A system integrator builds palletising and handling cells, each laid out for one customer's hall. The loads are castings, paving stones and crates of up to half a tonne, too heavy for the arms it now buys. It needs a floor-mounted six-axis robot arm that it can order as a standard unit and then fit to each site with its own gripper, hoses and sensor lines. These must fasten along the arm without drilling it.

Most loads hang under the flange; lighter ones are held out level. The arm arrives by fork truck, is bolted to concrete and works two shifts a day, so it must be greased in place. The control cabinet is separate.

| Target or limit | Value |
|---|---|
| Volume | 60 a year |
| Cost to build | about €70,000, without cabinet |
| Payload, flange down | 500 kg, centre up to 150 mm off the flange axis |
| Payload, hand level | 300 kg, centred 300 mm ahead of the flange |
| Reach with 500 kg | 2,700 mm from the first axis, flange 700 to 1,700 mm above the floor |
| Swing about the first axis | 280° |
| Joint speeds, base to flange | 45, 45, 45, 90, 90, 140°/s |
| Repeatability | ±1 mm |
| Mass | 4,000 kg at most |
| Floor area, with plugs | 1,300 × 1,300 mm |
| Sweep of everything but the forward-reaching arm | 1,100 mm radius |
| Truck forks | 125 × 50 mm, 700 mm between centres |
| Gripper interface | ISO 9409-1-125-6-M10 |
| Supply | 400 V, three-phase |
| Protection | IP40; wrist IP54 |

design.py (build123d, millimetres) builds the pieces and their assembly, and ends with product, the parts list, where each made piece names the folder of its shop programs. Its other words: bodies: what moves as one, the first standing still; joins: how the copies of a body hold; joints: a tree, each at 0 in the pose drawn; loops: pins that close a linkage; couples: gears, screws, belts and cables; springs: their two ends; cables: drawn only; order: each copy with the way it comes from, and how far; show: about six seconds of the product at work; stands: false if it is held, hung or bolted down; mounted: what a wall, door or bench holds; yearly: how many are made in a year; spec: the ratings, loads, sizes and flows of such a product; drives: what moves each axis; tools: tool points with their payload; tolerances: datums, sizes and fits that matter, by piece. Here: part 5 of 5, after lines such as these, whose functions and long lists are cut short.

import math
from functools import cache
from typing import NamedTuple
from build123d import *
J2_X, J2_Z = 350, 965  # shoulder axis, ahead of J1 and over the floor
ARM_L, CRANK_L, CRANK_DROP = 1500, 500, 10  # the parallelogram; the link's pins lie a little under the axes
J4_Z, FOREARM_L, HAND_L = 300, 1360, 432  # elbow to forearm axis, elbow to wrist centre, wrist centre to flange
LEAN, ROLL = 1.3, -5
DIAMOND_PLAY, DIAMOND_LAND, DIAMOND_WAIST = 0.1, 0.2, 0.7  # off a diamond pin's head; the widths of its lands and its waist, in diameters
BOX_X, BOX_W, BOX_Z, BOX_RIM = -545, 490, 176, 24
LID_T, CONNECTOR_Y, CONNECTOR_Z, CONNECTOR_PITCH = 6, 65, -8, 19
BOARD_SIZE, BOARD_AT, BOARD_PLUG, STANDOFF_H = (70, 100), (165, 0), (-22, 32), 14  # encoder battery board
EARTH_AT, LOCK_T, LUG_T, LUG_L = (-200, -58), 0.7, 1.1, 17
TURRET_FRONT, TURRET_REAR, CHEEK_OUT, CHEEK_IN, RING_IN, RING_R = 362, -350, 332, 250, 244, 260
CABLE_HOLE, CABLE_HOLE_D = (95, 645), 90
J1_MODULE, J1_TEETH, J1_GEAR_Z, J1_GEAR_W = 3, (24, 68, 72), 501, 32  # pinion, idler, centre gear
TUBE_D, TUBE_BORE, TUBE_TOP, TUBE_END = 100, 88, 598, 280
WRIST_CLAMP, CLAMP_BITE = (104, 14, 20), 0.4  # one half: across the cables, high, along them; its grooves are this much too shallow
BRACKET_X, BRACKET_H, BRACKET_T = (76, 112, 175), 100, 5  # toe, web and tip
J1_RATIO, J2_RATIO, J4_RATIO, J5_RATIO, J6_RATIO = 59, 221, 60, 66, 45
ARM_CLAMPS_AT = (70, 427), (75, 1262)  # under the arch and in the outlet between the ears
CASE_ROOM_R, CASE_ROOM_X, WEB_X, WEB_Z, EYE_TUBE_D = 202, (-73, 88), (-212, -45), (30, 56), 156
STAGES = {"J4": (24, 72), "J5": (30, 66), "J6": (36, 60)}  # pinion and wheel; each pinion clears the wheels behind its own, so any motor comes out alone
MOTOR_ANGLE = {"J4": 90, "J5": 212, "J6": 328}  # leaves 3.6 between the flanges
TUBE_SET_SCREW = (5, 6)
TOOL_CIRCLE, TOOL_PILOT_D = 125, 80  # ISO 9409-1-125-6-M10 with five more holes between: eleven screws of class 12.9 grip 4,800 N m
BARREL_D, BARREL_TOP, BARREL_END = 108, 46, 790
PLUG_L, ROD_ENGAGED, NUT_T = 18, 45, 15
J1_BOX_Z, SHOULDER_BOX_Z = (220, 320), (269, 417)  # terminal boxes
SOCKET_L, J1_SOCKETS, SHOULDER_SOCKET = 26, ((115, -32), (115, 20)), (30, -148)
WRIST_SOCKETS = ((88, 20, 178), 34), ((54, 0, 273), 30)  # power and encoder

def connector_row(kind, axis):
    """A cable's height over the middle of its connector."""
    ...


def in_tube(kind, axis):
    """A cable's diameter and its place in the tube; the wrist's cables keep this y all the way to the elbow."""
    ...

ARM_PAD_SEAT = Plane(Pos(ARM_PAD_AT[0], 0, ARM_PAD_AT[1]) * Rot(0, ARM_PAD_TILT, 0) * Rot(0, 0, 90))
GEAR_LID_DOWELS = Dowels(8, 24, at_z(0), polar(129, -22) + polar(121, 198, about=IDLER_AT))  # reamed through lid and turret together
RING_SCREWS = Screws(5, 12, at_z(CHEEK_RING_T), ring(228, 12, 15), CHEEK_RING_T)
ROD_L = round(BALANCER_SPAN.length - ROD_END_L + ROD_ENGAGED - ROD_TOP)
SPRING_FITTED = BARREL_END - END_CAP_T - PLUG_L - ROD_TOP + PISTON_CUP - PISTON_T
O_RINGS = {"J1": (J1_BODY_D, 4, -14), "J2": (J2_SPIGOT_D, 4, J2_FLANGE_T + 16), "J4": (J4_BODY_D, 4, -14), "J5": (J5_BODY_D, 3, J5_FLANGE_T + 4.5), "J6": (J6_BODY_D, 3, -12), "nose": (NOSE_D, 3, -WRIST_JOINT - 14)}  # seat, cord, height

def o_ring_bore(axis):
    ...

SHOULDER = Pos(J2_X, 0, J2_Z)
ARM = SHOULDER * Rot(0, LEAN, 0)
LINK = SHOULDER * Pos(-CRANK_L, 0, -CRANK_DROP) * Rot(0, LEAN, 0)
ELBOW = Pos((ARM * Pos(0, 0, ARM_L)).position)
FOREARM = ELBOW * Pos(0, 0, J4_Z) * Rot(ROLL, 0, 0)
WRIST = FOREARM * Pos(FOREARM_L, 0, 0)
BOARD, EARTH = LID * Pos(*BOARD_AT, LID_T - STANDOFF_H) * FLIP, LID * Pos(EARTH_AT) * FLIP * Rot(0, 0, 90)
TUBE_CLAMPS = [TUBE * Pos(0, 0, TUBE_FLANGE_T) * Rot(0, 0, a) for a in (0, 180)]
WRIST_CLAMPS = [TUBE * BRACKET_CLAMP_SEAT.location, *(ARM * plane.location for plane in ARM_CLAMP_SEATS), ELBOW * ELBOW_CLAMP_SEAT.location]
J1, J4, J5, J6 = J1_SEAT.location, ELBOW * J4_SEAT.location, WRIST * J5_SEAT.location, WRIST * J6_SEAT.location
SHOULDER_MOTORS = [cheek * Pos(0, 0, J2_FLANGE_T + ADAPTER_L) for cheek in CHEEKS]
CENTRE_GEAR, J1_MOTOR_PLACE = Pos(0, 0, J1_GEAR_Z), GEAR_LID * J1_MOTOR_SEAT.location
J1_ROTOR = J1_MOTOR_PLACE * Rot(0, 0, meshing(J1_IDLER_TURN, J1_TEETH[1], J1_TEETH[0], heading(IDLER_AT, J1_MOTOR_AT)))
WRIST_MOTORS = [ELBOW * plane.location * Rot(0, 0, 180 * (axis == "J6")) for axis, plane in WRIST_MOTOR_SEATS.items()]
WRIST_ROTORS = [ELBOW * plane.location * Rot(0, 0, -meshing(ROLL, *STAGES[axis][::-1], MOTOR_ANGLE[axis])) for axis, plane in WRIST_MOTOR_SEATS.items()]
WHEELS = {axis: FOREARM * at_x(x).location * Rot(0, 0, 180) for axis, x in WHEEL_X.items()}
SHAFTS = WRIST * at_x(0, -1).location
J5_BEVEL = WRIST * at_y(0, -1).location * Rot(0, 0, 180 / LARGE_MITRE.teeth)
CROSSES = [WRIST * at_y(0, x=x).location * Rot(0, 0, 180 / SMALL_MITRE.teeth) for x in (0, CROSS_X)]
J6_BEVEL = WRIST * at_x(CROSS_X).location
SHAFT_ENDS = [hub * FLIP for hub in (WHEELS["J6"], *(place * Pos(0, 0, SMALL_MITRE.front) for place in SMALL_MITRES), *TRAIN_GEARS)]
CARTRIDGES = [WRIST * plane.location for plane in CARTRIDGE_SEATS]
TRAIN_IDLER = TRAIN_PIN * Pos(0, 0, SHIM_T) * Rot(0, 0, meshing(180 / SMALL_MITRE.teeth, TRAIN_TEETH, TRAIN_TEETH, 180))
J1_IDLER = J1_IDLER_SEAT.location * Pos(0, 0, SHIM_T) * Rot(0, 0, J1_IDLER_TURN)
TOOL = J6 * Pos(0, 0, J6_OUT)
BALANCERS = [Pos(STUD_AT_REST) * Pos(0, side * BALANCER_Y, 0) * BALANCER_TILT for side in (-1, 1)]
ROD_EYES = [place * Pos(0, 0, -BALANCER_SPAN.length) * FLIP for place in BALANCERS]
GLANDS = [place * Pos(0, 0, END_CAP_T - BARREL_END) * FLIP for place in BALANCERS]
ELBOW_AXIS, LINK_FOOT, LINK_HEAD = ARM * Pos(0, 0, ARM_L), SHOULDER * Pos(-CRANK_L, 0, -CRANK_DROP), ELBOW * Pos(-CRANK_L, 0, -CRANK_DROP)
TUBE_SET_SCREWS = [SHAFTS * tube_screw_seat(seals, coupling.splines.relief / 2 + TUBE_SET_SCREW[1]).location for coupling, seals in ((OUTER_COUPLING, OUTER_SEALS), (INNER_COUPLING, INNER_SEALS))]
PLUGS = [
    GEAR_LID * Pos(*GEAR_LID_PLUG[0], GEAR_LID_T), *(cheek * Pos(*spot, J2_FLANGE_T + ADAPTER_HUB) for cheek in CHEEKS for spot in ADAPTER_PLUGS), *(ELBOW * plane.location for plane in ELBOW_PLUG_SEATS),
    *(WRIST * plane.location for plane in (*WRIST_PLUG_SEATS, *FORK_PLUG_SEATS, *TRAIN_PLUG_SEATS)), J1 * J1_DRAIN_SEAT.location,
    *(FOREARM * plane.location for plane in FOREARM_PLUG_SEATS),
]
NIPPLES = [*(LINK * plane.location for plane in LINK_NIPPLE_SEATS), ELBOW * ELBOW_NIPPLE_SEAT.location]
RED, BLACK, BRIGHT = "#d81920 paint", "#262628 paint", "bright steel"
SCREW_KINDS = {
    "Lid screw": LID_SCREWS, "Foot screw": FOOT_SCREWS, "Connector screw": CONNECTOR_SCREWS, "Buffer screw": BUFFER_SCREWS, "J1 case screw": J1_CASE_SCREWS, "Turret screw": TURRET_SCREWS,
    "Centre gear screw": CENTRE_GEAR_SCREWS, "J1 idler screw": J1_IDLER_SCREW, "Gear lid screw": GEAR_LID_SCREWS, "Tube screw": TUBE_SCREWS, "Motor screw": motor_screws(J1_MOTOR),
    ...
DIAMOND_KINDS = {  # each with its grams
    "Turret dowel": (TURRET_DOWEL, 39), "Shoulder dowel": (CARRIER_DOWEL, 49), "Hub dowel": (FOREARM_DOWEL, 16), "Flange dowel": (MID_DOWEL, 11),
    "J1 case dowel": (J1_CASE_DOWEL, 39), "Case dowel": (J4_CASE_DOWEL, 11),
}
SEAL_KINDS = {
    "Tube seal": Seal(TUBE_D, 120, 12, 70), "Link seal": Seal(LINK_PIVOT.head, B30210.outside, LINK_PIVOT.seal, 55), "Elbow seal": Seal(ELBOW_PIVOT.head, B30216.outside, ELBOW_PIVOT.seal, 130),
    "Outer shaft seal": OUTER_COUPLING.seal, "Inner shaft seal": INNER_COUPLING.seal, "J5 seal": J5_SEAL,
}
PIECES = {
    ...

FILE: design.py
    "Power connector": {"bought": "heavy-duty connector size 24B, 6 modules, 20 x 40 A, 12 x 10 A and PE, 690 V, keyed, with hood", "material": "aluminium A380", "finish": BLACK, "grams": 900},
    "Signal connector": {"bought": "heavy-duty connector size 24B, 64 x 10 A and PE, 250 V, keyed, with hood", "material": "aluminium A380", "finish": BLACK, "grams": 750},
    **{name: {"bought": f"rotary shaft seal {s.shaft} x {s.outside} x {s.width}, type A, nbr", "material": "rubber", "finish": "black rubber", "grams": s.grams} for name, s in SEAL_KINDS.items()},
    **{name: {"bought": f"ORING {o_ring_bore(axis):g}x{O_RINGS[axis][1]}", "material": "rubber NBR"} for name, axis in (("J1 O-ring", "J1"), ("Shoulder O-ring", "J2"), ("J4 O-ring", "J4"), ("J5 O-ring", "J5"), ("J6 O-ring", "J6"), ("Nose O-ring", "nose"))},
    **{name: {"bought": f"ISO7380 M{s.size}x{s.length}" if s is RING_SCREWS else f"ISO4762 M{s.size}x{s.length} 12.9 zinc flake", "finish": "zinc steel"} for name, s in SCREW_KINDS.items()},
    **{name: {"bought": f"hardened and ground diamond dowel pin {p.d} x {p.length}, shank p6, head {p.d - DIAMOND_PLAY:g}", "material": "steel", "finish": "ground steel", "grams": grams} for name, (p, grams) in DIAMOND_KINDS.items()},
    "Gear lid dowel": {"bought": f"ISO2338 {GEAR_LID_DOWELS.d}x{GEAR_LID_DOWELS.length}"},
    "Earth screw": {"bought": "ISO4762 M6x8"}, "Pinion screw": {"bought": "ISO10642 M12x30"}, "Shaft screw": {"bought": "ISO7380 M8x20"}, "Board screw": {"bought": "ISO7380 M3x6"},
    "Standoff": {"bought": f"STANDOFF M3x{STANDOFF_H}"}, "Wheel set screw": {"bought": "ISO4026 M6x12"}, "Mitre set screw": {"bought": "ISO4026 M6x12"},
    "Tube set screw": {"bought": "ISO4026 M{}x{}".format(*TUBE_SET_SCREW)},
}


def of(name, *numbers):
    return [f"{name}-{k}" for k in numbers or (1,)]


def nth(number, *names):
    return [f"{name}-{number}" for name in names]


def set_of(name, *patterns):
    """The screws of the first, second, ... pattern of that name."""
    count = len(SCREW_KINDS[name].spots)
    return [f"{name}-{count * (p - 1) + k + 1}" for p in patterns or (1,) for k in range(count)]


def stator(name, number=1):
    return nth(number, name, *(f"{name} {part}" for part in ("winding", "brake", "encoder", "fan")[: 3 + (name == "Shoulder motor")]))


def inner(bearing, *numbers):
    return of(f"Bearing {bearing} {'cone' if bearing > 9999 else 'inner ring'}", *numbers)


def outer(bearing, *numbers):
    return of(f"Bearing {bearing} {'cup' if bearing > 9999 else 'outer ring'}", *numbers)


def clamp_parts(k):
    """Halves, washers and screws of the first to fourth clamp on the wrist's cables."""
    return of("Wrist cable clamp", 2 * k - 1, 2 * k) + of("Wide washer", 2 * k + 7, 2 * k + 8) + set_of("Clamp screw", k)


def pivot_parts(pivot, k):
    return nth(k, *(f"{pivot} {part}" for part in ("pin", "spacer", "sleeve", "nut"))) + of(f"{pivot} cap", 2 * k - 1, 2 * k) + set_of(f"{pivot} pin screw", k)


def end_screws(*numbers):
    return of("Shaft washer", *numbers) + of("Shaft screw", *numbers)


def place_of(frame, *point):
    return list((frame * Pos(*point or (0, 0, 0))).position)


def way_of(frame, *direction):
    return list((frame * Pos(*direction or (0, 0, 1))).position - frame.position)


AHEAD, BEHIND, FAR, NEAR, UP, DOWN = [1, 0, 0], [-1, 0, 0], [0, 1, 0], [0, -1, 0], [0, 0, 1], [0, 0, -1]
WRIST_FAR, WRIST_NEAR = way_of(WRIST, 0, 1, 0), way_of(WRIST, 0, -1, 0)
SIDES = ((1, "near", NEAR), (2, "far", FAR))

BODIES = {
    "base": of("Base"),
    "turret": nth(1, "Turret", "J1 reducer carrier", "Turret dowel", "J1 idler pin", "J1 idler shim", "J1 idler screw", "Gear lid", "Cable tube", "Cable bracket", "Turret pad") + stator("J1 motor") + inner(6205, 1, 2)
    + set_of("Turret screw") + set_of("Gear lid screw") + of("Gear lid dowel", 1, 2) + set_of("Tube screw") + set_of("Motor screw", 1, 2, 3) + set_of("Pad screw") + set_of("Rim screw", 1, 2)
    + of("Rim dowel", 1, 2, 3) + of("Adapter dowel", 1, 2, 3) + set_of("Lug pin screw", 1, 2) + of("Grease plug", *range(1, 6)) + set_of("Ring screw", 1, 2)
    + of("Harness grommet", 1, 2, 3) + set_of("Cross screw", 1, 2) + set_of("Tube clamp screw", 1, 2) + set_of("Bracket screw") + clamp_parts(1)
    + [name for k in (1, 2) for name in stator("Shoulder motor", k) + nth(k, "Shoulder reducer case", "Shoulder O-ring", "Motor adapter", "Lug pin", "Lug pin circlip", "Lower rod end ball", "Cheek ring", "Tube clamp")],
    "J1 input": nth(1, "J1 reducer input", "Centre gear") + set_of("Centre gear screw"),
    "J1 idler": of("J1 idler") + outer(6205, 1, 2),
    "J1 rotor": nth(1, "J1 motor rotor", "J1 pinion", "Pinion washer", "Pinion screw"),
    "J2 rotor": nth(1, "Shoulder motor rotor", "Shoulder reducer input"),
    "J3 rotor": nth(2, "Shoulder motor rotor", "Shoulder reducer input"),
    "lower arm": nth(1, "Lower arm", "Shoulder reducer carrier", "Shoulder dowel", "Crank stub", "Arm pad") + pivot_parts("Elbow", 1) + inner(6216) + outer(6840) + inner(30216, 1, 2) + set_of("Carrier screw")
    + set_of("Pad screw", 2) + set_of("Cap screw", 5, 6) + set_of("Stud screw", 1, 2) + set_of("Stud plate screw", 1, 2) + clamp_parts(2) + clamp_parts(3)
    + [name for k in (1, 2) for name in nth(k, "Balancer stud", "Stud plate", "Upper rod end ball")],
    "crank": nth(1, "Crank", "Crank hub", "Hub cover", "Counterweight") + nth(2, "Shoulder reducer carrier", "Shoulder dowel") + of("Crank dowel", 1, 2, 3) + outer(6216) + inner(6840) + inner(30210, 1, 2)
    + pivot_parts("Link", 1) + of("Weight shim", 1, 2) + set_of("Carrier screw", 2) + set_of("Crank screw") + set_of("Hub cover screw") + set_of("Counterweight screw", 1, 2) + set_of("Cap screw", 1, 2),
    "link": nth(1, "Link", "Link pad") + set_of("Pad screw", 3) + outer(30210, 1, 2, 3, 4) + of("Link seal", 1, 2, 3, 4) + of("Grease nipple", 1, 2),
    "elbow": nth(1, "Elbow housing", "J4 reducer case", "J4 O-ring", "Case dowel") + outer(30216, 1, 2) + of("Elbow seal", 1, 2) + pivot_parts("Link", 2) + inner(30210, 3, 4) + set_of("Cap screw", 3, 4)
    + set_of("J4 case screw") + set_of("Wrist motor screw", 1, 2, 3) + of("Grease plug", 6, 7) + of("Grease nipple", 3) + clamp_parts(4) + [name for k in (1, 2, 3) for name in stator("Wrist motor", k)],
    "J4 rotor": nth(1, "Wrist motor rotor", "End pinion") + nth(2, "Pinion washer", "Pinion screw"),
    "J5 rotor": of("Wrist motor rotor", 2) + of("Middle pinion") + nth(3, "Pinion washer", "Pinion screw"),
    "J6 rotor": of("Wrist motor rotor", 3) + of("Rear pinion") + nth(4, "Pinion washer", "Pinion screw"),
    "J4 input": nth(1, "J4 reducer input", "J4 wheel") + set_of("J4 wheel screw") + outer(6008, 2),
    "forearm": nth(1, "Rear forearm", "Front forearm", "J4 reducer carrier", "Shaft nose", "Wrist body", "J5 reducer carrier", "Cartridge") + of("Hub dowel", 1, 2) + of("Flange dowel", 1, 2) + outer(6008)
    + outer(6204, 3, 4) + inner(6824) + set_of("Forearm screw") + set_of("Flange screw", 1, 2) + set_of("J5 carrier screw") + set_of("Cartridge screw") + of("Grease plug", 8, 9, 15, 16)
    + outer(6010, 1, 2) + of("Outer shaft seal", 1, 2) + of("Nose O-ring"),
    "outer shaft": nth(1, "Outer shaft", "Outer tube", "Tube set screw", "Outer tail", "J5 wheel", "Wheel set screw", "Large mitre gear", "Large shim", "Mitre set screw") + inner(6008, 1, 2) + inner(6010, 1, 2)
    + outer(6204, 1, 2) + outer(6805, 1, 2) + of("Inner shaft seal", 1, 2),
    "inner shaft": nth(1, "Inner shaft", "Inner tube", "Inner tail", "J6 wheel", "Small mitre gear", "Small shim") + of("Tube set screw", 2) + end_screws(1, 2) + inner(6204, 1, 2) + inner(6805, 1, 2),
    "J5 input": nth(1, "J5 reducer input", "J5 input washer", "J5 input screw") + nth(2, "Large mitre gear", "Large shim"),
    "hand": nth(1, "Wrist fork", "J5 reducer case", "J5 O-ring", "J5 seal", "Round cover", "Train idler pin", "Train idler shim", "Train idler screw", "Cover gasket", "Oblong cover", "J6 reducer case", "J6 O-ring")
    + of("Cartridge", 2) + outer(6824) + outer(6204, 5, 6) + inner(6904, 1, 2) + set_of("Round cover screw") + set_of("Cartridge screw", 2) + set_of("Oblong cover screw") + set_of("J6 case screw")
    + of("Case dowel", 2, 3) + of("Grease plug", 10, 11, 12, 13),
    **{f"{name} cross shaft": nth(k, "Cross shaft", "Train gear") + nth(k + 1, "Small mitre gear", "Small shim") + end_screws(k + 2, k + 5) + inner(6204, 2 * k + 1, 2 * k + 2) for k, name in ((1, "rear"), (2, "front"))},
    "train idler": of("Train idler") + outer(6904, 1, 2),
    "J6 input": of("J6 reducer input") + nth(4, "Small mitre gear", "Small shim") + end_screws(5),
    "flange": nth(1, "Tool flange", "J6 reducer carrier") + of("Flange dowel", 3) + set_of("Tool flange screw"),
    **{f"{side} barrel": nth(k, "Balancer barrel", "Balancer head", "Balancer gland", "Rod bush", "Balancer spring", "Inner spring", "Upper rod end") for k, side, _ in SIDES},
    **{f"{side} rod": nth(k, "Balancer rod", "Balancer piston", "Spring guide", "Lock nut", "Lower rod end") for k, side, _ in SIDES},
}

PRESSED = {
    "Connector lid-1": of("Standoff", 1, 2, 3, 4), "Base-1": of("J1 case dowel"), "J1 reducer case-1": of("Tube seal"), "J1 reducer carrier-1": of("Turret dowel"),
    "Turret-1": of("Gear lid dowel", 1, 2), "Shoulder reducer case-1": of("Rim dowel", 1, 2, 3), "Shoulder reducer case-2": of("Adapter dowel", 1, 2, 3), "J1 idler-1": outer(6205, 1, 2),
    "Lower arm-1": nth(1, "Crank stub", "Shoulder dowel") + outer(6840), "Crank-1": of("Crank dowel", 1, 2, 3) + outer(6216), "Crank hub-1": of("Shoulder dowel", 2),
    "Balancer gland-1": of("Rod bush"), "Balancer gland-2": of("Rod bush", 2), "Balancer piston-1": of("Spring guide"), "Balancer piston-2": of("Spring guide", 2),
    "Link-1": outer(30210, 1, 2, 3, 4) + of("Link seal", 1, 2, 3, 4), "Elbow housing-1": outer(30216, 1, 2) + of("Elbow seal", 1, 2) + of("Case dowel"),
    "J4 reducer carrier-1": of("Hub dowel") + of("Outer shaft seal", 2), "Rear forearm-1": of("Flange dowel"), "Front forearm-1": of("Flange dowel", 2), "Shaft nose-1": outer(6008) + of("Outer shaft seal"),
    **{f"Outer {name}-1": inner(6008, k) + inner(6010, k) + of("Inner shaft seal", k) for k, name in ((1, "shaft"), (2, "tail"))},
    **{f"Inner {name}-1": inner(6204, k) + inner(6805, k) for k, name in ((1, "shaft"), (2, "tail"))}, "J4 wheel-1": outer(6008, 2), "J5 wheel-1": outer(6204, 2),
    "Cross shaft-1": inner(6204, 3, 4), "Cross shaft-2": inner(6204, 5, 6), "Large mitre gear-1": outer(6204),
    "Wrist body-1": of("Hub dowel", 2), "Wrist fork-1": outer(6824) + of("J5 seal") + of("Case dowel", 2, 3), "Train idler-1": outer(6904, 1, 2), "J6 reducer carrier-1": of("Flange dowel", 3),
}


def hinge(name, on, moves, frame, axis, limits=None):
    return {"name": name, "type": "hinge", "on": on, "moves": moves, "at": place_of(frame), "axis": axis} | ({"range": limits} if limits else {})


def spindle(body, on, frame, axis):
    return hinge(body, on, body, frame, axis)


def meshes(follows, drive, ratio, *between, **more):
    return {"follows": follows, "drive": drive, "ratio": ratio, "between": list(between), **more}

# J2 ends 33 degrees back, where the elbow's rear stands 1,085 from J1.
# J2 and J3 each have their whole range, but not both at once: the pads meet where J3 - J2 passes -55 or +64 degrees
JOINTS = [
    hinge("J1", "base", "turret", J1, UP, [-160, 160]),
    hinge("J2", "turret", "lower arm", SHOULDER, FAR, [-33 - LEAN, 55 - LEAN]) | {"after": {"J3": 0}},
    hinge("J3", "turret", "crank", SHOULDER, FAR, [-18, 55]),
    hinge("elbow pivot", "lower arm", "elbow", ELBOW, FAR),
    hinge("link pivot", "crank", "link", LINK_FOOT, FAR),
    hinge("J4", "elbow", "forearm", FOREARM, AHEAD, [-360 - ROLL, 360 - ROLL]),
    hinge("J5", "forearm", "hand", WRIST, WRIST_FAR, [-110, 110]),
    hinge("J6", "hand", "flange", TOOL, AHEAD, [-360, 360]),
    spindle("J1 input", "turret", CENTRE_GEAR, UP), spindle("J1 idler", "turret", J1_IDLER, UP), spindle("J1 rotor", "turret", J1_ROTOR, UP),
    spindle("J2 rotor", "turret", SHOULDER_MOTORS[0], FAR), spindle("J3 rotor", "turret", SHOULDER_MOTORS[1], FAR),
    *(spindle(f"{axis} rotor", "elbow", rotor, AHEAD) for axis, rotor in zip(MOTOR_ANGLE, WRIST_ROTORS)),
    spindle("J4 input", "elbow", WHEELS["J4"], AHEAD), spindle("outer shaft", "elbow", WHEELS["J5"], AHEAD), spindle("inner shaft", "elbow", WHEELS["J6"], AHEAD),
    spindle("J5 input", "forearm", J5, WRIST_FAR), spindle("rear cross shaft", "hand", CARTRIDGES[0], WRIST_FAR), spindle("train idler", "hand", TRAIN_IDLER, WRIST_FAR),
    spindle("front cross shaft", "hand", CARTRIDGES[1], WRIST_FAR), spindle("J6 input", "hand", J6, AHEAD),
    *(hinge(f"{side} balancer", "lower arm", f"{side} barrel", BALANCERS[k - 1], FAR) for k, side, _ in SIDES),
    *({"name": f"{side} stroke", "type": "slide", "on": f"{side} barrel", "moves": f"{side} rod", "at": place_of(GLANDS[k - 1]), "axis": way_of(GLANDS[k - 1]), "range": [-2, 180]} for k, side, _ in SIDES),
]
WRIST_STAGE = {axis: wheel / pinion for axis, (pinion, wheel) in STAGES.items()}
# The wrist is a differential: J4 also carries both shafts round, and J5 rolls the small bevels on each other. The controller therefore turns the rotors by
#   J4: -180 J4;   J5: -2.2 (J4 + 66 J5);   J6: -5/3 (J4 + J5 - 45 J6).
COUPLES = [
    meshes("J1 input", "J1", J1_RATIO, "J1 reducer input-1", "J1 reducer carrier-1", unit=True),
    meshes("J1 idler", "J1 input", -J1_TEETH[2] / J1_TEETH[1], "J1 idler-1", "Centre gear-1"),
    meshes("J1 rotor", "J1 idler", -J1_TEETH[1] / J1_TEETH[0], "J1 pinion-1", "J1 idler-1"),
    meshes("J2 rotor", "J2", J2_RATIO, "Shoulder reducer input-1", "Shoulder reducer carrier-1", unit=True),
    meshes("J3 rotor", "J3", J2_RATIO, "Shoulder reducer input-2", "Shoulder reducer carrier-2", unit=True),
    meshes("J4 input", "J4", J4_RATIO, "J4 reducer input-1", "J4 reducer carrier-1", unit=True),
    meshes("J4 rotor", "J4 input", -WRIST_STAGE["J4"], "End pinion-1", "J4 wheel-1"),
    meshes("J5 input", "J5", -J5_RATIO, "J5 reducer input-1", "J5 reducer case-1", unit=True),
    meshes("outer shaft", "J5 input", -1, "Large mitre gear-1", "Large mitre gear-2"),
    meshes("J5 rotor", "outer shaft", -WRIST_STAGE["J5"], "Middle pinion-1", "J5 wheel-1"),
    meshes("J6 input", "J6", J6_RATIO, "J6 reducer input-1", "J6 reducer carrier-1", unit=True),
    meshes("front cross shaft", "J6 input", -1, "Small mitre gear-3", "Small mitre gear-4"),
    meshes("train idler", "front cross shaft", -1, "Train idler-1", "Train gear-2"),
    meshes("rear cross shaft", "train idler", -1, "Train gear-1", "Train idler-1"),
    meshes("inner shaft", "rear cross shaft", 1, "Small mitre gear-1", "Small mitre gear-2"),
    meshes("J6 rotor", "inner shaft", -WRIST_STAGE["J6"], "Rear pinion-1", "J6 wheel-1"),
]


def drive(joint, motor, number, rated, peak, speed, **more):
    return {"joint": joint, "by": nth(number, motor, f"{motor} rotor"), "rated": rated, "peak": peak, "speed": speed, "brake": True, **more}


# Each rating is the lesser of the reducer's and of motor x ratio x 0.8.
# At full reach, weight and payload ask 17,300 N m about the shoulder; the balancers give 8,250 of it, and J2 the rest, which is about its rated torque.
# There J1's bearings bear 35 kN m of tilting at rest. The controller holds J2 and J3 to 44 kN m by the arm's reach; both brakes together give 62, and 88 are allowed.
# Load chart: a load may ask 2,600 N m of J4 and J5 and 930 of J6, so 500 kg may have their centre 530 from J5 and 190 off the axis. The hand's own 230 N m come on top.
# With the hand level, a load whose centre is 300 from the flange may thus weigh 360 kg; the full 500 are carried with the flange down, as in palletising.
DRIVES = [
    drive("J1", "J1 motor", 1, 8820, 22050, 51.1),
    drive("J2", "Shoulder motor", 1, 9000, 22500, 54.2),
    drive("J3", "Shoulder motor", 2, 9000, 22500, 52.4),
    drive("J4", "Wrist motor", 1, 3136, 7840, 99.7),
    drive("J5", "Wrist motor", 2, 3136, 7840, 103.7, **{"with": "J4"}),
    drive("J6", "Wrist motor", 3, 1600, 4000, 161.4, **{"with": "J5"}),  # and with J4
]


def put(names, way=None, travel=0, **more):
    return {"put": names} | ({"from": way, "travel": travel} if way else {}) | more


def fasten(name, way, *patterns):
    return put(set_of(name, *patterns), way, SCREW_KINDS[name].length + 20)


def fasten_singly(name, way, pattern=1):
    return [put([screw], way, SCREW_KINDS[name].length + 20) for screw in set_of(name, pattern)]


def aside(name, steps, way, travel, **more):
    return [{"group": name, "steps": steps}, put([f"@{name}"], way, travel, **more)]


def rings(bearing, *numbers):
    return inner(bearing, *numbers) + outer(bearing, *numbers)


def reducer(name, number=1):
    return nth(number, *(f"{name} reducer {part}" for part in ("case", "carrier", "input")))


def back(way):
    return [-v for v in way]


def geared_motor(name, number, pinion_copy, washer, way):
    steps = [put(stator(name, number) + of(f"{name} rotor", number)), put([pinion_copy], back(way), 120), put(of("Pinion washer", washer), back(way), 30), put(of("Pinion screw", washer), back(way), 50)]
    return aside(f"{name} {number}", steps, way, 200)


def idler_steps(name, bearing, way):
    wheel = [put(of(name)), put(rings(bearing, 1), back(way), 40), put(rings(bearing, 2), way, 40)]
    return [put(of(f"{name} shim"), way, 80), *aside(name, wheel, way, 100), put(of(f"{name} pin"), way, 100), fasten(f"{name} screw", way)]


def end_screw_steps(number):
    way = way_of(SHAFT_ENDS[number - 1])
    return [put(of("Shaft washer", number), way, 20), put(of("Shaft screw", number), way, 40)]


def mitre_steps(size, number, frame):
    """The shim is picked for the pair's backlash and contact."""
    steps = [put(of(f"{size} {part}", number), way_of(frame, 0, 0, -1), 80) for part in ("shim", "mitre gear")]
    return steps + (end_screw_steps(number + 1) if size == "Small" else [])


def steady_steps(name, bearing, number, way):
    """The seal goes over the splines on a sleeve."""
    return [put(rings(bearing, number), way, 90), put(of(f"{name} shaft seal", number), way, 70)]


def eye_steps(pivot, bearing, number=1):
    """With both cups in, the cones are seated under a light load and the gap between them is gauged. The spacer is ground to that less the preload, and goes in behind the far cone; the seals come last."""
    near, far = (put(rings(bearing, 2 * number + k - 2), way, 80) for k, _, way in SIDES)
    return [near, put(of(f"{pivot} spacer", number), FAR, 240), far, *(put(of(f"{pivot} seal", 2 * number + k - 2), way, 80) for k, _, way in SIDES)]


def pin_steps(pivot, number, first_pattern):
    caps = [step for k, _, way in SIDES for step in (put(of(f"{pivot} cap", 2 * number + k - 2), way, 40), fasten("Cap screw", way, first_pattern + k - 1))]
    return [put(of(f"{pivot} pin", number), NEAR, 420), fasten(f"{pivot} pin screw", NEAR, number), *(put(of(f"{pivot} {part}", number), FAR, 120) for part in ("sleeve", "nut")), *caps]


def shoulder_steps(k, way):
    return [
        put(of("Shoulder dowel", k), way, 140), put(reducer("Shoulder", k), way, 160), put(of("Shoulder O-ring", k), way, 40), put(set_of("Carrier screw", k), way, 180),
        put(of(("Rim dowel", "Adapter dowel")[k - 1], 1, 2, 3), way, 100), put(of("Motor adapter", k), way, 120), fasten("Rim screw", way, k), put(of("Grease plug", 2 * k, 2 * k + 1), way, 30),
        put(stator("Shoulder motor", k) + of("Shoulder motor rotor", k), way, 150), put(set_of("Motor screw", k + 1), way, 460),
    ]


def cartridge_steps(k):
    shaft = [put(of("Cross shaft", k)), put(rings(6204, 2 * k + 1), WRIST_NEAR, 70)]
    steps = [put(of("Cartridge", k)), *aside(f"cross shaft {k}", shaft, WRIST_NEAR, 120), put(rings(6204, 2 * k + 2), WRIST_FAR, 60), *mitre_steps("Small", k + 1, CROSSES[k - 1])]
    return [*aside(f"cartridge {k}", steps, WRIST_FAR, 160), put(set_of("Cartridge screw", k), WRIST_FAR, 90), put(of("Train gear", k), WRIST_FAR, 60), *end_screw_steps(k + 5)]


def clamp_steps(k, travel=40):
    way, (lower, upper, *washers) = way_of(WRIST_CLAMPS[k - 1]), clamp_parts(k)[:4]
    return [put([lower], way, travel), put([upper], way, travel), put(washers, way, travel), fasten("Clamp screw", way, k)]


def balancer_steps(k, way):
    up, down = way_of(BALANCERS[k - 1]), way_of(GLANDS[k - 1])
    steps = [
        put(of("Balancer barrel", k)), put(of("Balancer head", k), up, 80), put(nth(k, "Upper rod end", "Upper rod end ball"), up, 90),
        *aside(f"rod {k}", [put(of("Balancer rod", k)), put(of("Balancer piston", k), up, 60), put(of("Spring guide", k), down, ROD_L)], down, BARREL_END),
        *(put(of(name, k), down, BARREL_END + 60) for name in ("Balancer spring", "Inner spring")),
        *aside(f"gland {k}", [put(of("Balancer gland", k)), put(of("Rod bush", k), up, 50)], down, 200), put(of("Lock nut", k), down, 90), put(nth(k, "Lower rod end", "Lower rod end ball"), down, 70),
    ]
    return [
        put(of("Balancer stud", k), way, 50), put(set_of("Stud screw", k), way, 100),
        *aside(f"balancer {k}", steps, way, 160, turn={"at": place_of(BALANCERS[k - 1]), "axis": FAR, "angle": -12}),
        put(of("Stud plate", k), way, 40), fasten("Stud plate screw", way, k), put(of("Lug pin", k), way, 110), fasten("Lug pin screw", way, k), put(of("Lug pin circlip", k), back(way), 20),
    ]


LID_STEPS = [
    put(of("Connector lid")), put(of("Standoff", 1, 2, 3, 4), BEHIND, 30), put(of("Battery board"), AHEAD, 30), put(of("Board screw", 1, 2, 3, 4), AHEAD, 30),
    *(put(of(f"Earth {part}"), AHEAD, 30) for part in ("lock washer", "lug", "screw")),
    put(nth(1, "Power connector", "Signal connector"), BEHIND, 40), fasten("Connector screw", BEHIND, 1, 2),
    put(of("Spacer", 1, 2, 3, 4), AHEAD, 30), put(of("Wide washer", 1, 2, 3, 4), AHEAD, 30), put(of("Lid cable clamp"), AHEAD, 30), put(of("Wide washer", 5, 6, 7, 8), AHEAD, 30),
    fasten("Spacer screw", AHEAD), *(fasten("Pinch screw", way, k) for k, _, way in SIDES),
]
ELBOW_STEPS = [
    put(of("Elbow housing")), *eye_steps("Elbow", 30216), *(put(of("Grease plug", 5 + k), way, 30) for k, _, way in SIDES),
    put(of("Grease nipple", 3), way_of(NIPPLES[2]), 40), put(of("Case dowel"), AHEAD, 40),
]
CRANK_STEPS = [
    put(of("Crank")), put(of("Hub cover"), AHEAD, 240), put(set_of("Hub cover screw"), NEAR, 200), put(rings(6216), NEAR, 50), put(of("Crank dowel", 1, 2, 3), FAR, 40),
]
ARM_STEPS = [
    put(of("Lower arm")), put(rings(6840), FAR, 50), *aside("crank", CRANK_STEPS, BEHIND, 400), put(of("Crank hub"), FAR, 140), put(set_of("Crank screw"), FAR, 190), put(of("Crank stub"), NEAR, 190),
    put(of("Arm pad"), way_of(ARM * ARM_PAD_SEAT.location), 80), fasten("Pad screw", way_of(ARM * ARM_PAD_SEAT.location), 2),
]
LINK_STEPS = [
    put(of("Link")), *eye_steps("Link", 30210), *eye_steps("Link", 30210, 2), put(of("Link pad"), way_of(LINK, -1, 0, 0), 60), fasten("Pad screw", way_of(LINK, -1, 0, 0), 3),
    put(of("Grease nipple", 1, 2), way_of(NIPPLES[0]), 30),
]
NOSE_STEPS = [
    put(of("Shaft nose")), put(of("Nose O-ring"), AHEAD, 120),
    *aside("outer shaft", [put(of("Outer shaft")), put(rings(6008), AHEAD, 70)], AHEAD, 200), *steady_steps("Outer", 6010, 1, BEHIND),
    *mitre_steps("Large", 1, SHAFTS), put(of("Mitre set screw"), way_of(SHAFTS, -1, 0, 0), 40),
    *aside("inner shaft", [put(of("Inner shaft")), put(rings(6204), AHEAD, 70)], AHEAD, 300), *steady_steps("Inner", 6805, 1, BEHIND), *mitre_steps("Small", 1, SHAFTS),
]
FOREARM_STEPS = [
    put(reducer("J4")), put(of("J4 O-ring"), BEHIND, 100), put(of("J4 wheel"), BEHIND, 40), fasten("J4 wheel screw", BEHIND),
    put(rings(6008, 2), BEHIND, 60), put(of("Outer tail"), AHEAD, 320), put(of("J5 wheel"), BEHIND, 60), put(of("Wheel set screw"), way_of(WHEELS["J5"], -1, 0, 0), 100), *steady_steps("Outer", 6010, 2, AHEAD),
    put(rings(6204, 2), BEHIND, 60), put(of("Inner tail"), AHEAD, 400), put(of("J6 wheel"), BEHIND, 50), *end_screw_steps(1), *steady_steps("Inner", 6805, 2, AHEAD),
    put(of("Inner tube"), AHEAD, 60), put(of("Tube set screw", 2), way_of(TUBE_SET_SCREWS[1]), 20), put(of("Outer tube"), AHEAD, 900), put(of("Tube set screw"), way_of(TUBE_SET_SCREWS[0]), 20),
    put(of("Hub dowel"), AHEAD, 40), put(of("Rear forearm"), AHEAD, 920), fasten("Forearm screw", AHEAD), put(of("Flange dowel"), AHEAD, 40), put(of("Front forearm"), AHEAD, 480), *fasten_singly("Flange screw", AHEAD),
    put(of("Flange dowel", 2), AHEAD, 40), *aside("shaft nose", NOSE_STEPS, AHEAD, 120),
    *(put(of("Grease plug", k), way_of(PLUGS[k - 1]), 40) for k in (15, 16)),
]
J5_STEPS = [put(reducer("J5")), put(of("J5 O-ring"), WRIST_NEAR, 30), *mitre_steps("Large", 2, J5_BEVEL), put(of("J5 input washer"), WRIST_FAR, 50), fasten("J5 input screw", WRIST_FAR)]
WRIST_STEPS = [
    put(of("Wrist fork")), put(of("J5 seal"), WRIST_FAR, 80), put(rings(6824), WRIST_FAR, 80), put(of("Case dowel", 2), WRIST_NEAR, 40), put(of("Case dowel", 3), AHEAD, 40),
    *aside("wrist body", [put(of("Wrist body")), *(put(of("Grease plug", k), way_of(PLUGS[k - 1]), 40) for k in (8, 9))], BEHIND, 320), put(of("Hub dowel", 2), WRIST_NEAR, 110),
    *aside("J5 reducer", J5_STEPS, WRIST_NEAR, 160),
    *fasten_singly("J5 carrier screw", WRIST_FAR), *cartridge_steps(1), put(of("Round cover"), WRIST_NEAR, 40), fasten("Round cover screw", WRIST_NEAR), *cartridge_steps(2), *idler_steps("Train idler", 6904, WRIST_FAR),
    put(of("Cover gasket"), WRIST_FAR, 20), put(of("Oblong cover"), WRIST_FAR, 20), fasten("Oblong cover screw", WRIST_FAR),
    *aside("J6 reducer", [put(reducer("J6")), put(of("J6 O-ring"), BEHIND, 100), *mitre_steps("Small", 4, J6_BEVEL)], AHEAD, 120),
    put(set_of("J6 case screw"), AHEAD, 120), put(of("Flange dowel", 3), AHEAD, 40), put(of("Tool flange"), AHEAD, 40), fasten("Tool flange screw", AHEAD),
    *(put(of("Grease plug", k), way_of(PLUGS[k - 1]), 40) for k in (10, 11, 12, 13)),
]
HARNESS_STEPS = [
    *(put(of("Harness grommet", k), UP, 40) for k in (1, 2, 3)), *(put(of("Tube clamp", k), way_of(TUBE_CLAMPS[k - 1], 1, 0, 0), 40) for k in (1, 2)),
    *(fasten("Cross screw", way_of(TUBE_CLAMPS[k - 1], 1, 0, 0), k) for k in (1, 2)), fasten("Tube clamp screw", UP, 1, 2), put(of("Cable bracket"), UP, 40), fasten("Bracket screw", UP), *clamp_steps(1),
]
# Joint faces of grease rooms that have no O-ring get liquid gasket, and so does the foot plate's. The cables are laid, with their plugs on, as their clamps are fitted, and the grease comes last; none of these is a step here
ORDER = [
    put(of("Base")), put(of("Foot plate"), DOWN, 60), fasten("Foot screw", DOWN), *(step for k, _, way in SIDES for step in (put(of("Buffer", k), way, 60), fasten("Buffer screw", way, k))),
    put(of("J1 case dowel"), UP, 40),
    *aside("J1 reducer", [put(reducer("J1")), put(of("J1 O-ring"), DOWN, 140), put(of("Tube seal"), DOWN, 40), put(of("Grease plug", 14), DOWN, 30)], UP, 200), fasten("J1 case screw", UP),
    put(of("Turret dowel"), UP, 40), put(of("Turret"), UP, 100), put(set_of("Turret screw"), UP, 160), put(of("Centre gear"), UP, 100), fasten("Centre gear screw", UP), *idler_steps("J1 idler", 6205, UP),
    put(of("Gear lid dowel", 1, 2), UP, 40), put(of("Gear lid"), UP, 100), fasten("Gear lid screw", UP), put(of("Grease plug"), UP, 30), put(of("Cable tube"), UP, 360), fasten("Tube screw", UP),
    *HARNESS_STEPS, put(of("Turret pad"), UP, 60), fasten("Pad screw", UP), *(step for k, _, way in SIDES for step in (put(of("Cheek ring", k), back(way), 40), fasten("Ring screw", back(way), k))),
    *aside("lower arm", ARM_STEPS, UP, 600), *shoulder_steps(1, NEAR), *shoulder_steps(2, FAR),
    *aside("link", LINK_STEPS, UP, 220), *pin_steps("Link", 1, 1), *geared_motor("J1 motor", 1, "J1 pinion-1", 1, UP), put(set_of("Motor screw"), UP, 420),
    *aside("elbow", ELBOW_STEPS, UP, 300),
    *clamp_steps(2), *clamp_steps(3, 250), *clamp_steps(4), *pin_steps("Elbow", 1, 5), *pin_steps("Link", 2, 3),
    put(of("Counterweight"), BEHIND, 200), put(of("Weight shim", 1, 2), AHEAD, 120), *(fasten("Counterweight screw", way, k) for k, _, way in SIDES),
    *aside("forearm", FOREARM_STEPS, AHEAD, 300), put(set_of("J4 case screw"), AHEAD, 120),
    *(step for k, gear in enumerate(("End pinion-1", "Middle pinion-1", "Rear pinion-1"), 1) for step in geared_motor("Wrist motor", k, gear, k + 1, BEHIND)), put(set_of("Wrist motor screw", 1, 2, 3), BEHIND, 320),
    *aside("wrist", WRIST_STEPS, AHEAD, 240), *fasten_singly("Flange screw", BEHIND, 2),
    *balancer_steps(1, NEAR), *balancer_steps(2, FAR),
    *aside("connector lid", LID_STEPS, BEHIND, 80), fasten("Lid screw", BEHIND),
]

# Electrics. The controller's cabinet (400 V three-phase, 66 kVA) ends at the two connectors on the base.
#   Drive outputs, 400 V: J1 23 A, J2 and J3 30 A, each on 4 x 6 mm2; their drives hold the peak to what the reducers bear, 53 A for under a second.
#     J4 to J6 16 A (40 peak), each on 4 x 2.5 mm2. All run from the power connector's 40 A contacts to the motor's power socket.
#     The cabinet's breaker, each drive's current limit and each winding's thermistor guard against overload.
#   24 V, 12 A, from the cabinet's brake relays: six brakes (1.5 A each) and two fans (0.8 A), on pairs in the power cables.
#   5 V, 0.2 A, from each drive: one absolute encoder with RS-485 and the winding's thermistor; signal connector to each encoder socket.
#   3.6 V, 1 mA, from two cells on the battery board, each behind a diode, through 100 ohms: the six turn counters, by a pair in each encoder cable.
#   The stop buttons (cabinet, pendant, gate) open two contactors: the drives lose their supply and the brakes close.
#   Earth: from the power connector to the lug on the lid, and by each power cable to its motor.
#   Each motor cable is a screened, torsion-rated bundle of all its cores, drawn as one strand
#   The loop under the elbow is too tight for jacketed cable. The jackets end in its two clamps, and between these the cores and twisted pairs, none over 3.5 thick,
#     lie loose in one braided, earthed sleeve for each cable

INSERT_X, HARNESS_Z, UNDER_MOTORS = BOX_X - LID_T + 14, TUBE_TOP + BRACKET_H + WRIST_CLAMP[1], 113
ELBOW_LOOP = -115, -150  # how far under the elbow's axis the wrist's cables turn: 560 lie between the clamps, and the range asks 500


def cable(d, *stations, finish="black rubber"):
    """A cable through corners (body, x, y, z), bent at each to four diameters."""
    points = [Vector(s[1:]) for s in stations]
    legs = [b - a for a, b in zip(points, points[1:])]
    through = [[stations[0][0], list(points[0]), list(legs[0].normalized())]]
    for (body, *_), corner, before, after in zip(stations[1:], points[1:], legs, legs[1:]):
        cut = max(4 * d * math.tan(math.radians(before.get_angle(after)) / 2), d)
        through += [[body, list(corner + leg.normalized() * cut * way), list(leg.normalized())] for leg, way in ((before, -1), (after, 1))]
    return {"d": d, "finish": finish, "through": through + [[stations[-1][0], list(points[-1]), list(legs[-1].normalized())]]}


def motor_cable(kind, axis, z, onward):
    """From a connector's insert, through the lid's clamp, under the neck, up through the cable tube to the height z, and on."""
    (d, x, y), row = in_tube(kind, axis), connector_row(kind, axis)
    pin_y, level = (CONNECTOR_Y, 102) if kind == "power" else (-CONNECTOR_Y, 91)
    pin_z, dip, bend = BOX_Z + CONNECTOR_Z + row, level + 1.15 * row, INSERT_X + 0.2 * row
    return cable(d, ("base", INSERT_X, pin_y, pin_z), ("base", bend + 80, pin_y, pin_z), ("base", bend + 230, pin_y, dip), ("base", x, y, dip), ("turret", x, y, z), *onward)


def battery_lead(pole, finish):
    x, y = BOARD_PLUG[0] + 1.25 * pole, -CONNECTOR_Y - 11
    ends = [place_of(BOARD, x, BOARD_PLUG[1], z) for z in (8.6, 22 + 2 * pole)] + [(INSERT_X + along_x, y, BOX_Z - 35 + 2 * pole) for along_x in (22, 0)]
    return cable(1.6, *(("base", *end) for end in ends), finish=finish)


def to_j1_motor(socket, z):
    x, y, end = place_of(J1_MOTOR_PLACE, *J1_SOCKETS[socket], J1_BOX_Z[0] - SOCKET_L)
    return [("turret", x, y, z), ("turret", x, y, end)]


def to_shoulder_motor(side, way):
    hole_x, (_, y, z) = CABLE_HOLE[0] + 12 * way, place_of(SHOULDER_MOTORS[side > 0], 0, SHOULDER_SOCKET[1], SHOULDER_BOX_Z[0] - SOCKET_L)
    x = J2_X + way * SHOULDER_SOCKET[0]
    return [("turret", hole_x, side * (CHEEK_IN - 80), CABLE_HOLE[1]), ("turret", hole_x, side * (CHEEK_OUT + 60), CABLE_HOLE[1]), ("turret", x, y - side * 80, z), ("turret", x, y, z)]


def to_wrist_motor(kind, axis, *last):
    """Through the bracket's clamp, across the shoulder's axis between the crank's bars, through the arm's two clamps, in a loop under the elbow's hub and up through the web's clamp."""
    y, (low, high), off = in_tube(kind, axis)[2], ARM_CLAMPS_AT, WRIST_CLAMP[1]
    arm = [(low[0] + off, low[1] - 90), (low[0] + off, low[1] + 200), (high[0] - off, high[1] - 200), (high[0] - off, ARM_L + ELBOW_LOOP[0])]
    elbow = [(WEB_X[0] - off, y, ELBOW_LOOP[1]), (WEB_X[0] - off, y, last[0][2]), *last]
    onward = [("turret", J2_X, y, HARNESS_Z), ("turret", J2_X, y, J2_Z), *(("lower arm", *place_of(ARM, x, y, z)) for x, z in arm), *(("elbow", *place_of(ELBOW, *corner)) for corner in elbow)]
    return motor_cable(kind, axis, HARNESS_Z, onward)


def up_to(motor, socket):
    """The corners under a wrist motor's angled plug."""
    (u, v, w), d = WRIST_SOCKETS[socket]
    x, y, z = place_of(ELBOW.inverse() * WRIST_MOTORS[motor], u + 26, v, w)
    return (x, y, UNDER_MOTORS if motor else z - 98), (x, y, z - d / 2)


CABLES = [
    motor_cable("power", "J1", HARNESS_Z - 10, to_j1_motor(0, HARNESS_Z - 10)),
    motor_cable("power", "J2", HARNESS_Z + 28, to_shoulder_motor(-1, -1)),
    motor_cable("power", "J3", HARNESS_Z + 28, to_shoulder_motor(1, -1)),
    to_wrist_motor("power", "J4", (-235, -218, UNDER_MOTORS + 20), (-235, -218, 342), *up_to(0, 0)),
    to_wrist_motor("power", "J5", *up_to(1, 0)),
    to_wrist_motor("power", "J6", *up_to(2, 0)),
    motor_cable("encoder", "J1", HARNESS_Z - 42, to_j1_motor(1, HARNESS_Z - 42)),
    motor_cable("encoder", "J2", HARNESS_Z - 42, to_shoulder_motor(-1, 1)),
    motor_cable("encoder", "J3", HARNESS_Z - 42, to_shoulder_motor(1, 1)),
    to_wrist_motor("encoder", "J4", (-368, -26, UNDER_MOTORS), (-368, -26, 270), *up_to(0, 1)),
    to_wrist_motor("encoder", "J5", *up_to(1, 1)),
    to_wrist_motor("encoder", "J6", *up_to(2, 1)),
    battery_lead(1, "red plastic"),
    battery_lead(-1, "black plastic"),
    cable(6, *(("base", x, CONNECTOR_Y + 12, BOX_Z - 58) for x in (INSERT_X, INSERT_X + 25)), *(("base", *place_of(EARTH, 0, y, z)) for y, z in ((-85, 33), (-40, 4.2), (-LUG_L, 4.2))), finish="green plastic"),
]

product = {
    "name": "Six-axis handling robot, 500 kg",
    "yearly": 60,
    "pieces": PIECES,
    "bodies": BODIES,
    "joins": [[part, host, "press"] for host, parts in PRESSED.items() for part in parts] + [[grommet, "Tube clamp-1", "clamp"] for grommet in of("Harness grommet", 1, 2, 3)],
    "tolerances": {"together": [["Crank", "Crank hub"], ["Turret", "Gear lid"]]},
    "joints": JOINTS,
    "loops": [{"between": ["link", "elbow"], "at": place_of(LINK_HEAD), "axis": FAR}, *({"between": [f"{side} rod", "turret"], "at": place_of(ROD_EYES[k - 1]), "axis": FAR} for k, side, _ in SIDES)],
    "couples": COUPLES,
    "springs": [
        {"copy": f"{name}-{k}", "from": [f"{side} barrel", place_of(GLANDS[k - 1], 0, 0, -PLUG_L)], "to": [f"{side} rod", place_of(GLANDS[k - 1], 0, 0, -PLUG_L - SPRING_FITTED)]}
        for name in ("Balancer spring", "Inner spring") for k, side, _ in SIDES
    ],
    "drives": DRIVES,
    "tools": [{"on": "Tool flange-1", "at": place_of(WRIST, HAND_L, 0, 0), "payload_kg": 500}],
    "cables": CABLES,
    "order": ORDER,
    "show": [
        {"move": {"J1": -45, "J2": 30, "J3": 30, "J4": -ROLL, "J5": 60, "J6": 0}, "seconds": 1.3},
        {"move": {"J2": 5, "J3": 0, "J5": 90}, "seconds": 0.8},
        {"move": {"J1": 60, "J6": 180}, "seconds": 2.2},
        {"move": {"J2": 25, "J3": 20, "J4": 90, "J5": -40}, "seconds": 1.4},
        {"move": {"J1": 0, "J2": 0, "J3": 0, "J4": 0, "J5": 0, "J6": 0}, "seconds": 1.4},
    ],
    "stands": False,
    "mounted": ["Base-1"],  # by twelve floor anchors, inside a fence whose gate is in the stop circuit
    "spec": {"grams": 3350000, "volts": 400, "ip": 40, "mates": [["Tool flange-1", f"PCD {TOOL_CIRCLE}"]]},  # the wrist is IP54
}
